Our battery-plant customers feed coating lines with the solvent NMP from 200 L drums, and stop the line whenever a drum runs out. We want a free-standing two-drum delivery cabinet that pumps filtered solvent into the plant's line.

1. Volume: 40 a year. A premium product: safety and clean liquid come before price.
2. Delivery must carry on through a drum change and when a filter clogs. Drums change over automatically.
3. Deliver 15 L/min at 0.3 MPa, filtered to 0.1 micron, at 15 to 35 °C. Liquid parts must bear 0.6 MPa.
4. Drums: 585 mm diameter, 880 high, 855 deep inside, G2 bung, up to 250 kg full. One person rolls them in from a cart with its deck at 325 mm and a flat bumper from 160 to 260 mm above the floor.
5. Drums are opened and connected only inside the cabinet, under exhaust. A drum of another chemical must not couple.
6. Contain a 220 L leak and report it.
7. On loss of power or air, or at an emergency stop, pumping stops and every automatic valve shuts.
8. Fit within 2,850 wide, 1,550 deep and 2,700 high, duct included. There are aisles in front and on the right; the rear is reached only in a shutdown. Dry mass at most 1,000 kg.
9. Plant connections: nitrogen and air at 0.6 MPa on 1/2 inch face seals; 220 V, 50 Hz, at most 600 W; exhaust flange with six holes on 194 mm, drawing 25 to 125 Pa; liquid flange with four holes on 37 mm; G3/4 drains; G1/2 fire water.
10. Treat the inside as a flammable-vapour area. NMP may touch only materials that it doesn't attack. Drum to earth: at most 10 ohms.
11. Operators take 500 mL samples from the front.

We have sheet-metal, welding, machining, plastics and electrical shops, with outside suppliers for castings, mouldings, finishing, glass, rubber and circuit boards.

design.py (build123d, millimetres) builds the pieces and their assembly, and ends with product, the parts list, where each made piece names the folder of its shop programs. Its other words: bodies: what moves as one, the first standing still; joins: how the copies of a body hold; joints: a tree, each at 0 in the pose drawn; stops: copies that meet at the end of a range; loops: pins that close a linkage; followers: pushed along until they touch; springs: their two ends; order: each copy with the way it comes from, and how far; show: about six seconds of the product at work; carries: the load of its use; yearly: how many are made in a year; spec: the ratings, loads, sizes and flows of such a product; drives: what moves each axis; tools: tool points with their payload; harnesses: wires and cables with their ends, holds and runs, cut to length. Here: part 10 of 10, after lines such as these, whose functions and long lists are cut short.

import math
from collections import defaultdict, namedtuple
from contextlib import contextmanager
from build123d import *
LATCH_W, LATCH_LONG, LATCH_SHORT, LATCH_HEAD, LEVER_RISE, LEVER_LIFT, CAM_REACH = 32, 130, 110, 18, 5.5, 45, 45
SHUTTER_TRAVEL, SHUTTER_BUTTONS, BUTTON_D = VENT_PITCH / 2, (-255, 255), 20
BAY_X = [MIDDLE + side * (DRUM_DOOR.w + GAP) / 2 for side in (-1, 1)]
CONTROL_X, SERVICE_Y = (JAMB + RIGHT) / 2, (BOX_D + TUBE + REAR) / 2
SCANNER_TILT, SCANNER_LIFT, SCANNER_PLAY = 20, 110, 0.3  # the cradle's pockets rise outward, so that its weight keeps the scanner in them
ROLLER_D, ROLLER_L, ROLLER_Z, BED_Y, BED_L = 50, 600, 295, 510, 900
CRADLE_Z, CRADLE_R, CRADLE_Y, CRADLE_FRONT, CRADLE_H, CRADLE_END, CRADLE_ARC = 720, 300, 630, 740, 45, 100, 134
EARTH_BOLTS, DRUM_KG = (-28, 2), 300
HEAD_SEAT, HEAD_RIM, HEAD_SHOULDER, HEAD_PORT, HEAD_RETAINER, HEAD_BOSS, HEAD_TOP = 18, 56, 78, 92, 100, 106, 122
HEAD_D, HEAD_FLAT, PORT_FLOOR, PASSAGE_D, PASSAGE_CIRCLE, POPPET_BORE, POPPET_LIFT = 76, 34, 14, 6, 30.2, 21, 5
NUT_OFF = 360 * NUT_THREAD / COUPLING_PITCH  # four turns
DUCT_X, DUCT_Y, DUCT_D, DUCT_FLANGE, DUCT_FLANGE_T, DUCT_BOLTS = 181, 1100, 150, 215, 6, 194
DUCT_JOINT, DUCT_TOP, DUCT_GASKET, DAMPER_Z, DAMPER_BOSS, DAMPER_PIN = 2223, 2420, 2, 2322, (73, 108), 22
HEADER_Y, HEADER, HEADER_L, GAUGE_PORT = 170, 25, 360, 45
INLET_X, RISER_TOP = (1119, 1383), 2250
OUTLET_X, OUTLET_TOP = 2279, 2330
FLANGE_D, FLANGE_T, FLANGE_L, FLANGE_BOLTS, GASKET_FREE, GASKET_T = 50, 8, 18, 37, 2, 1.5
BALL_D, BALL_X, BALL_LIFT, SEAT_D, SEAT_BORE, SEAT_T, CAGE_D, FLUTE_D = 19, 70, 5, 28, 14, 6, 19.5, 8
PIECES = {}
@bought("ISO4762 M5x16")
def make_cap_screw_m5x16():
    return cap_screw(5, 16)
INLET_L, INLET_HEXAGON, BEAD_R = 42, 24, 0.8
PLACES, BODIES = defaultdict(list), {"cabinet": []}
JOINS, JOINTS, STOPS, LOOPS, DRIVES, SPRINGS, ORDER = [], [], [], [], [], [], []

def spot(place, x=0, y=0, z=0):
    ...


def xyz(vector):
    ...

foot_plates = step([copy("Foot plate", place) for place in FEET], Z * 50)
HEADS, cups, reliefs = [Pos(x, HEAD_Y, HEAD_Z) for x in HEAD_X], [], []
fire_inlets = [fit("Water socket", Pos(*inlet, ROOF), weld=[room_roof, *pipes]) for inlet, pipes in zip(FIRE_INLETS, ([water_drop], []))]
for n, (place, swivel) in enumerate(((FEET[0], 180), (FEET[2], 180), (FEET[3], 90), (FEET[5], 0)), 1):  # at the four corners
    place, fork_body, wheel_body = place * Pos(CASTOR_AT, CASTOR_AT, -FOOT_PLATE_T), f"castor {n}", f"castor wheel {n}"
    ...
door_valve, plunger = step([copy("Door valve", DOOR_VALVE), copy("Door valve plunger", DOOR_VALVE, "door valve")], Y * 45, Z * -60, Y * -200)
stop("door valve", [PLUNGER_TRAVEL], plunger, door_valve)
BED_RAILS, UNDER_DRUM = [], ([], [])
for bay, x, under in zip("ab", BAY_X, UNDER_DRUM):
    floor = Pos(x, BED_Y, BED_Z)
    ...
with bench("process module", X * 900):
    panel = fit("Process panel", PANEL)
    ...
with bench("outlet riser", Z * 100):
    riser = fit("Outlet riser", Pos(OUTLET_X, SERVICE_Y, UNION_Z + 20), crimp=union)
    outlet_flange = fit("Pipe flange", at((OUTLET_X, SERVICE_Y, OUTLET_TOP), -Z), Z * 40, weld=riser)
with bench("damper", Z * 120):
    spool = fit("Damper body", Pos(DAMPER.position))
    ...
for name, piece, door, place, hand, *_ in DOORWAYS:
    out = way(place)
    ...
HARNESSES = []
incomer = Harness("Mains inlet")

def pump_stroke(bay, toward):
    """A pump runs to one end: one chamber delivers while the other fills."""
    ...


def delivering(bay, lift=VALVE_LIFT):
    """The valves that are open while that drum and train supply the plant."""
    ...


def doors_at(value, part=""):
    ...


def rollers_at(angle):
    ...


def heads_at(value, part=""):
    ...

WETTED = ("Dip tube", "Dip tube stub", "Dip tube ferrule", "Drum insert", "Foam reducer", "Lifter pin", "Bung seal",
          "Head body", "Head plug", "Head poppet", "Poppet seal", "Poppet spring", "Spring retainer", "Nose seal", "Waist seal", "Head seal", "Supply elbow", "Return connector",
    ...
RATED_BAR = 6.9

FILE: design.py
product = {
    "name": "Two-drum solvent delivery cabinet",
    "yearly": 40,
    "pieces": PIECES,

    "bodies": BODIES,
    "joins": JOINS,
    "joints": JOINTS,
    "stops": STOPS,
    "loops": LOOPS,
    "followers": [{"joint": "door valve", "between": [plunger, "Control door-1"], "toward": 1}],
    "drives": DRIVES,
    "springs": SPRINGS,
    "order": ORDER,
    "harnesses": HARNESSES,
    "tools": [{"on": rails[0], "at": [x, CRADLE_Y, ROLLER_Z + ROLLER_D / 2], "payload_kg": DRUM_KG} for x, rails in zip(BAY_X, BED_RAILS)],
    "carries": [{"on": rollers, "newtons": DRUM_KG * 10} for rollers in UNDER_DRUM],
    "show": [
        {"move": doors_at(LEVER_LIFT, "handle") | {"left shutter": SHUTTER_TRAVEL, "right shutter": SHUTTER_TRAVEL}, "seconds": 0.3},
        {"move": doors_at(90, "latch") | {"hatch lock": 90}, "seconds": 0.3},
        {"move": doors_at(90) | {"hatch": 90}, "seconds": 1.1},
        {"move": rollers_at(-180) | heads_at(NUT_OFF, "nut"), "seconds": 0.6},
        {"move": rollers_at(-360) | heads_at(HEAD_RIM + 4) | {"scanner": SCANNER_LIFT}, "seconds": 0.5},
        {"move": heads_at(0) | {"scanner": 0}, "seconds": 0.4},
        {"move": doors_at(0) | {"hatch": 0} | heads_at(0, "nut"), "seconds": 1},
        {"move": doors_at(0, "latch") | {"hatch lock": 0}, "seconds": 0.3},
        {"move": doors_at(0, "handle") | delivering("a"), "light": True, "seconds": 0.3},
        *({"move": pump_stroke("a", toward), "seconds": 0.27} for toward in (1, -1, 0)),
        {"move": delivering("a", 0) | delivering("b") | {"sample cock": 90}, "seconds": 0.3},
        *({"move": pump_stroke("b", toward), "seconds": 0.27} for toward in (1, -1, 0)),
    ],
    "spec": {
        "size": [2565, 1365, DUCT_TOP],  # over feet, handles and duct
        "grams": 770000,
        "volts": 220,
        "watts": 500,
        "bar": RATED_BAR,
        "meets": ["NMP"],
        "range_c": [15, 35],
        "wetted": [f"{piece}-{n + 1}" for piece in WETTED for n in range(len(PLACES[piece]))],
        "loads": [{"in": f"{piece}-1", "bar": RATED_BAR} for piece in ("Bowl tube", "Discharge pipe", "Liquid housing")],
        "flows": [{"of": "NMP", "bar": RATED_BAR, "in": xyz(spot(HEADS[n], 5, 0, 2)), "out": [OUTLET_X, SERVICE_Y, OUTLET_TOP - 3], "bore": 3,
                   "open": delivering(bay) | {f"head {bay} poppet": POPPET_LIFT, f"pump {bay} inlet ball 1": BALL_LIFT, f"pump {bay} outlet ball 1": BALL_LIFT},
                   "shut": delivering(bay, 0)} for n, bay in enumerate("ab")],
        "mates": [*([f"Gas inlet-{n}", "face seal 1/2 male", [x, HEADER_Y, RISER_TOP + INLET_L], [0, 0, 1]] for n, x in enumerate(INLET_X, 1)),
                  *([f"Drain valve-{n}", "G3/4"] for n in (1, 2)), *([f"Drum insert-{n}", "G2"] for n in (1, 2)),
                  *([inlet, "G1/2"] for inlet in fire_inlets), [top_flange, f"PCD {DUCT_BOLTS}"], [outlet_flange, f"PCD {FLANGE_BOLTS}"]],
    },
}
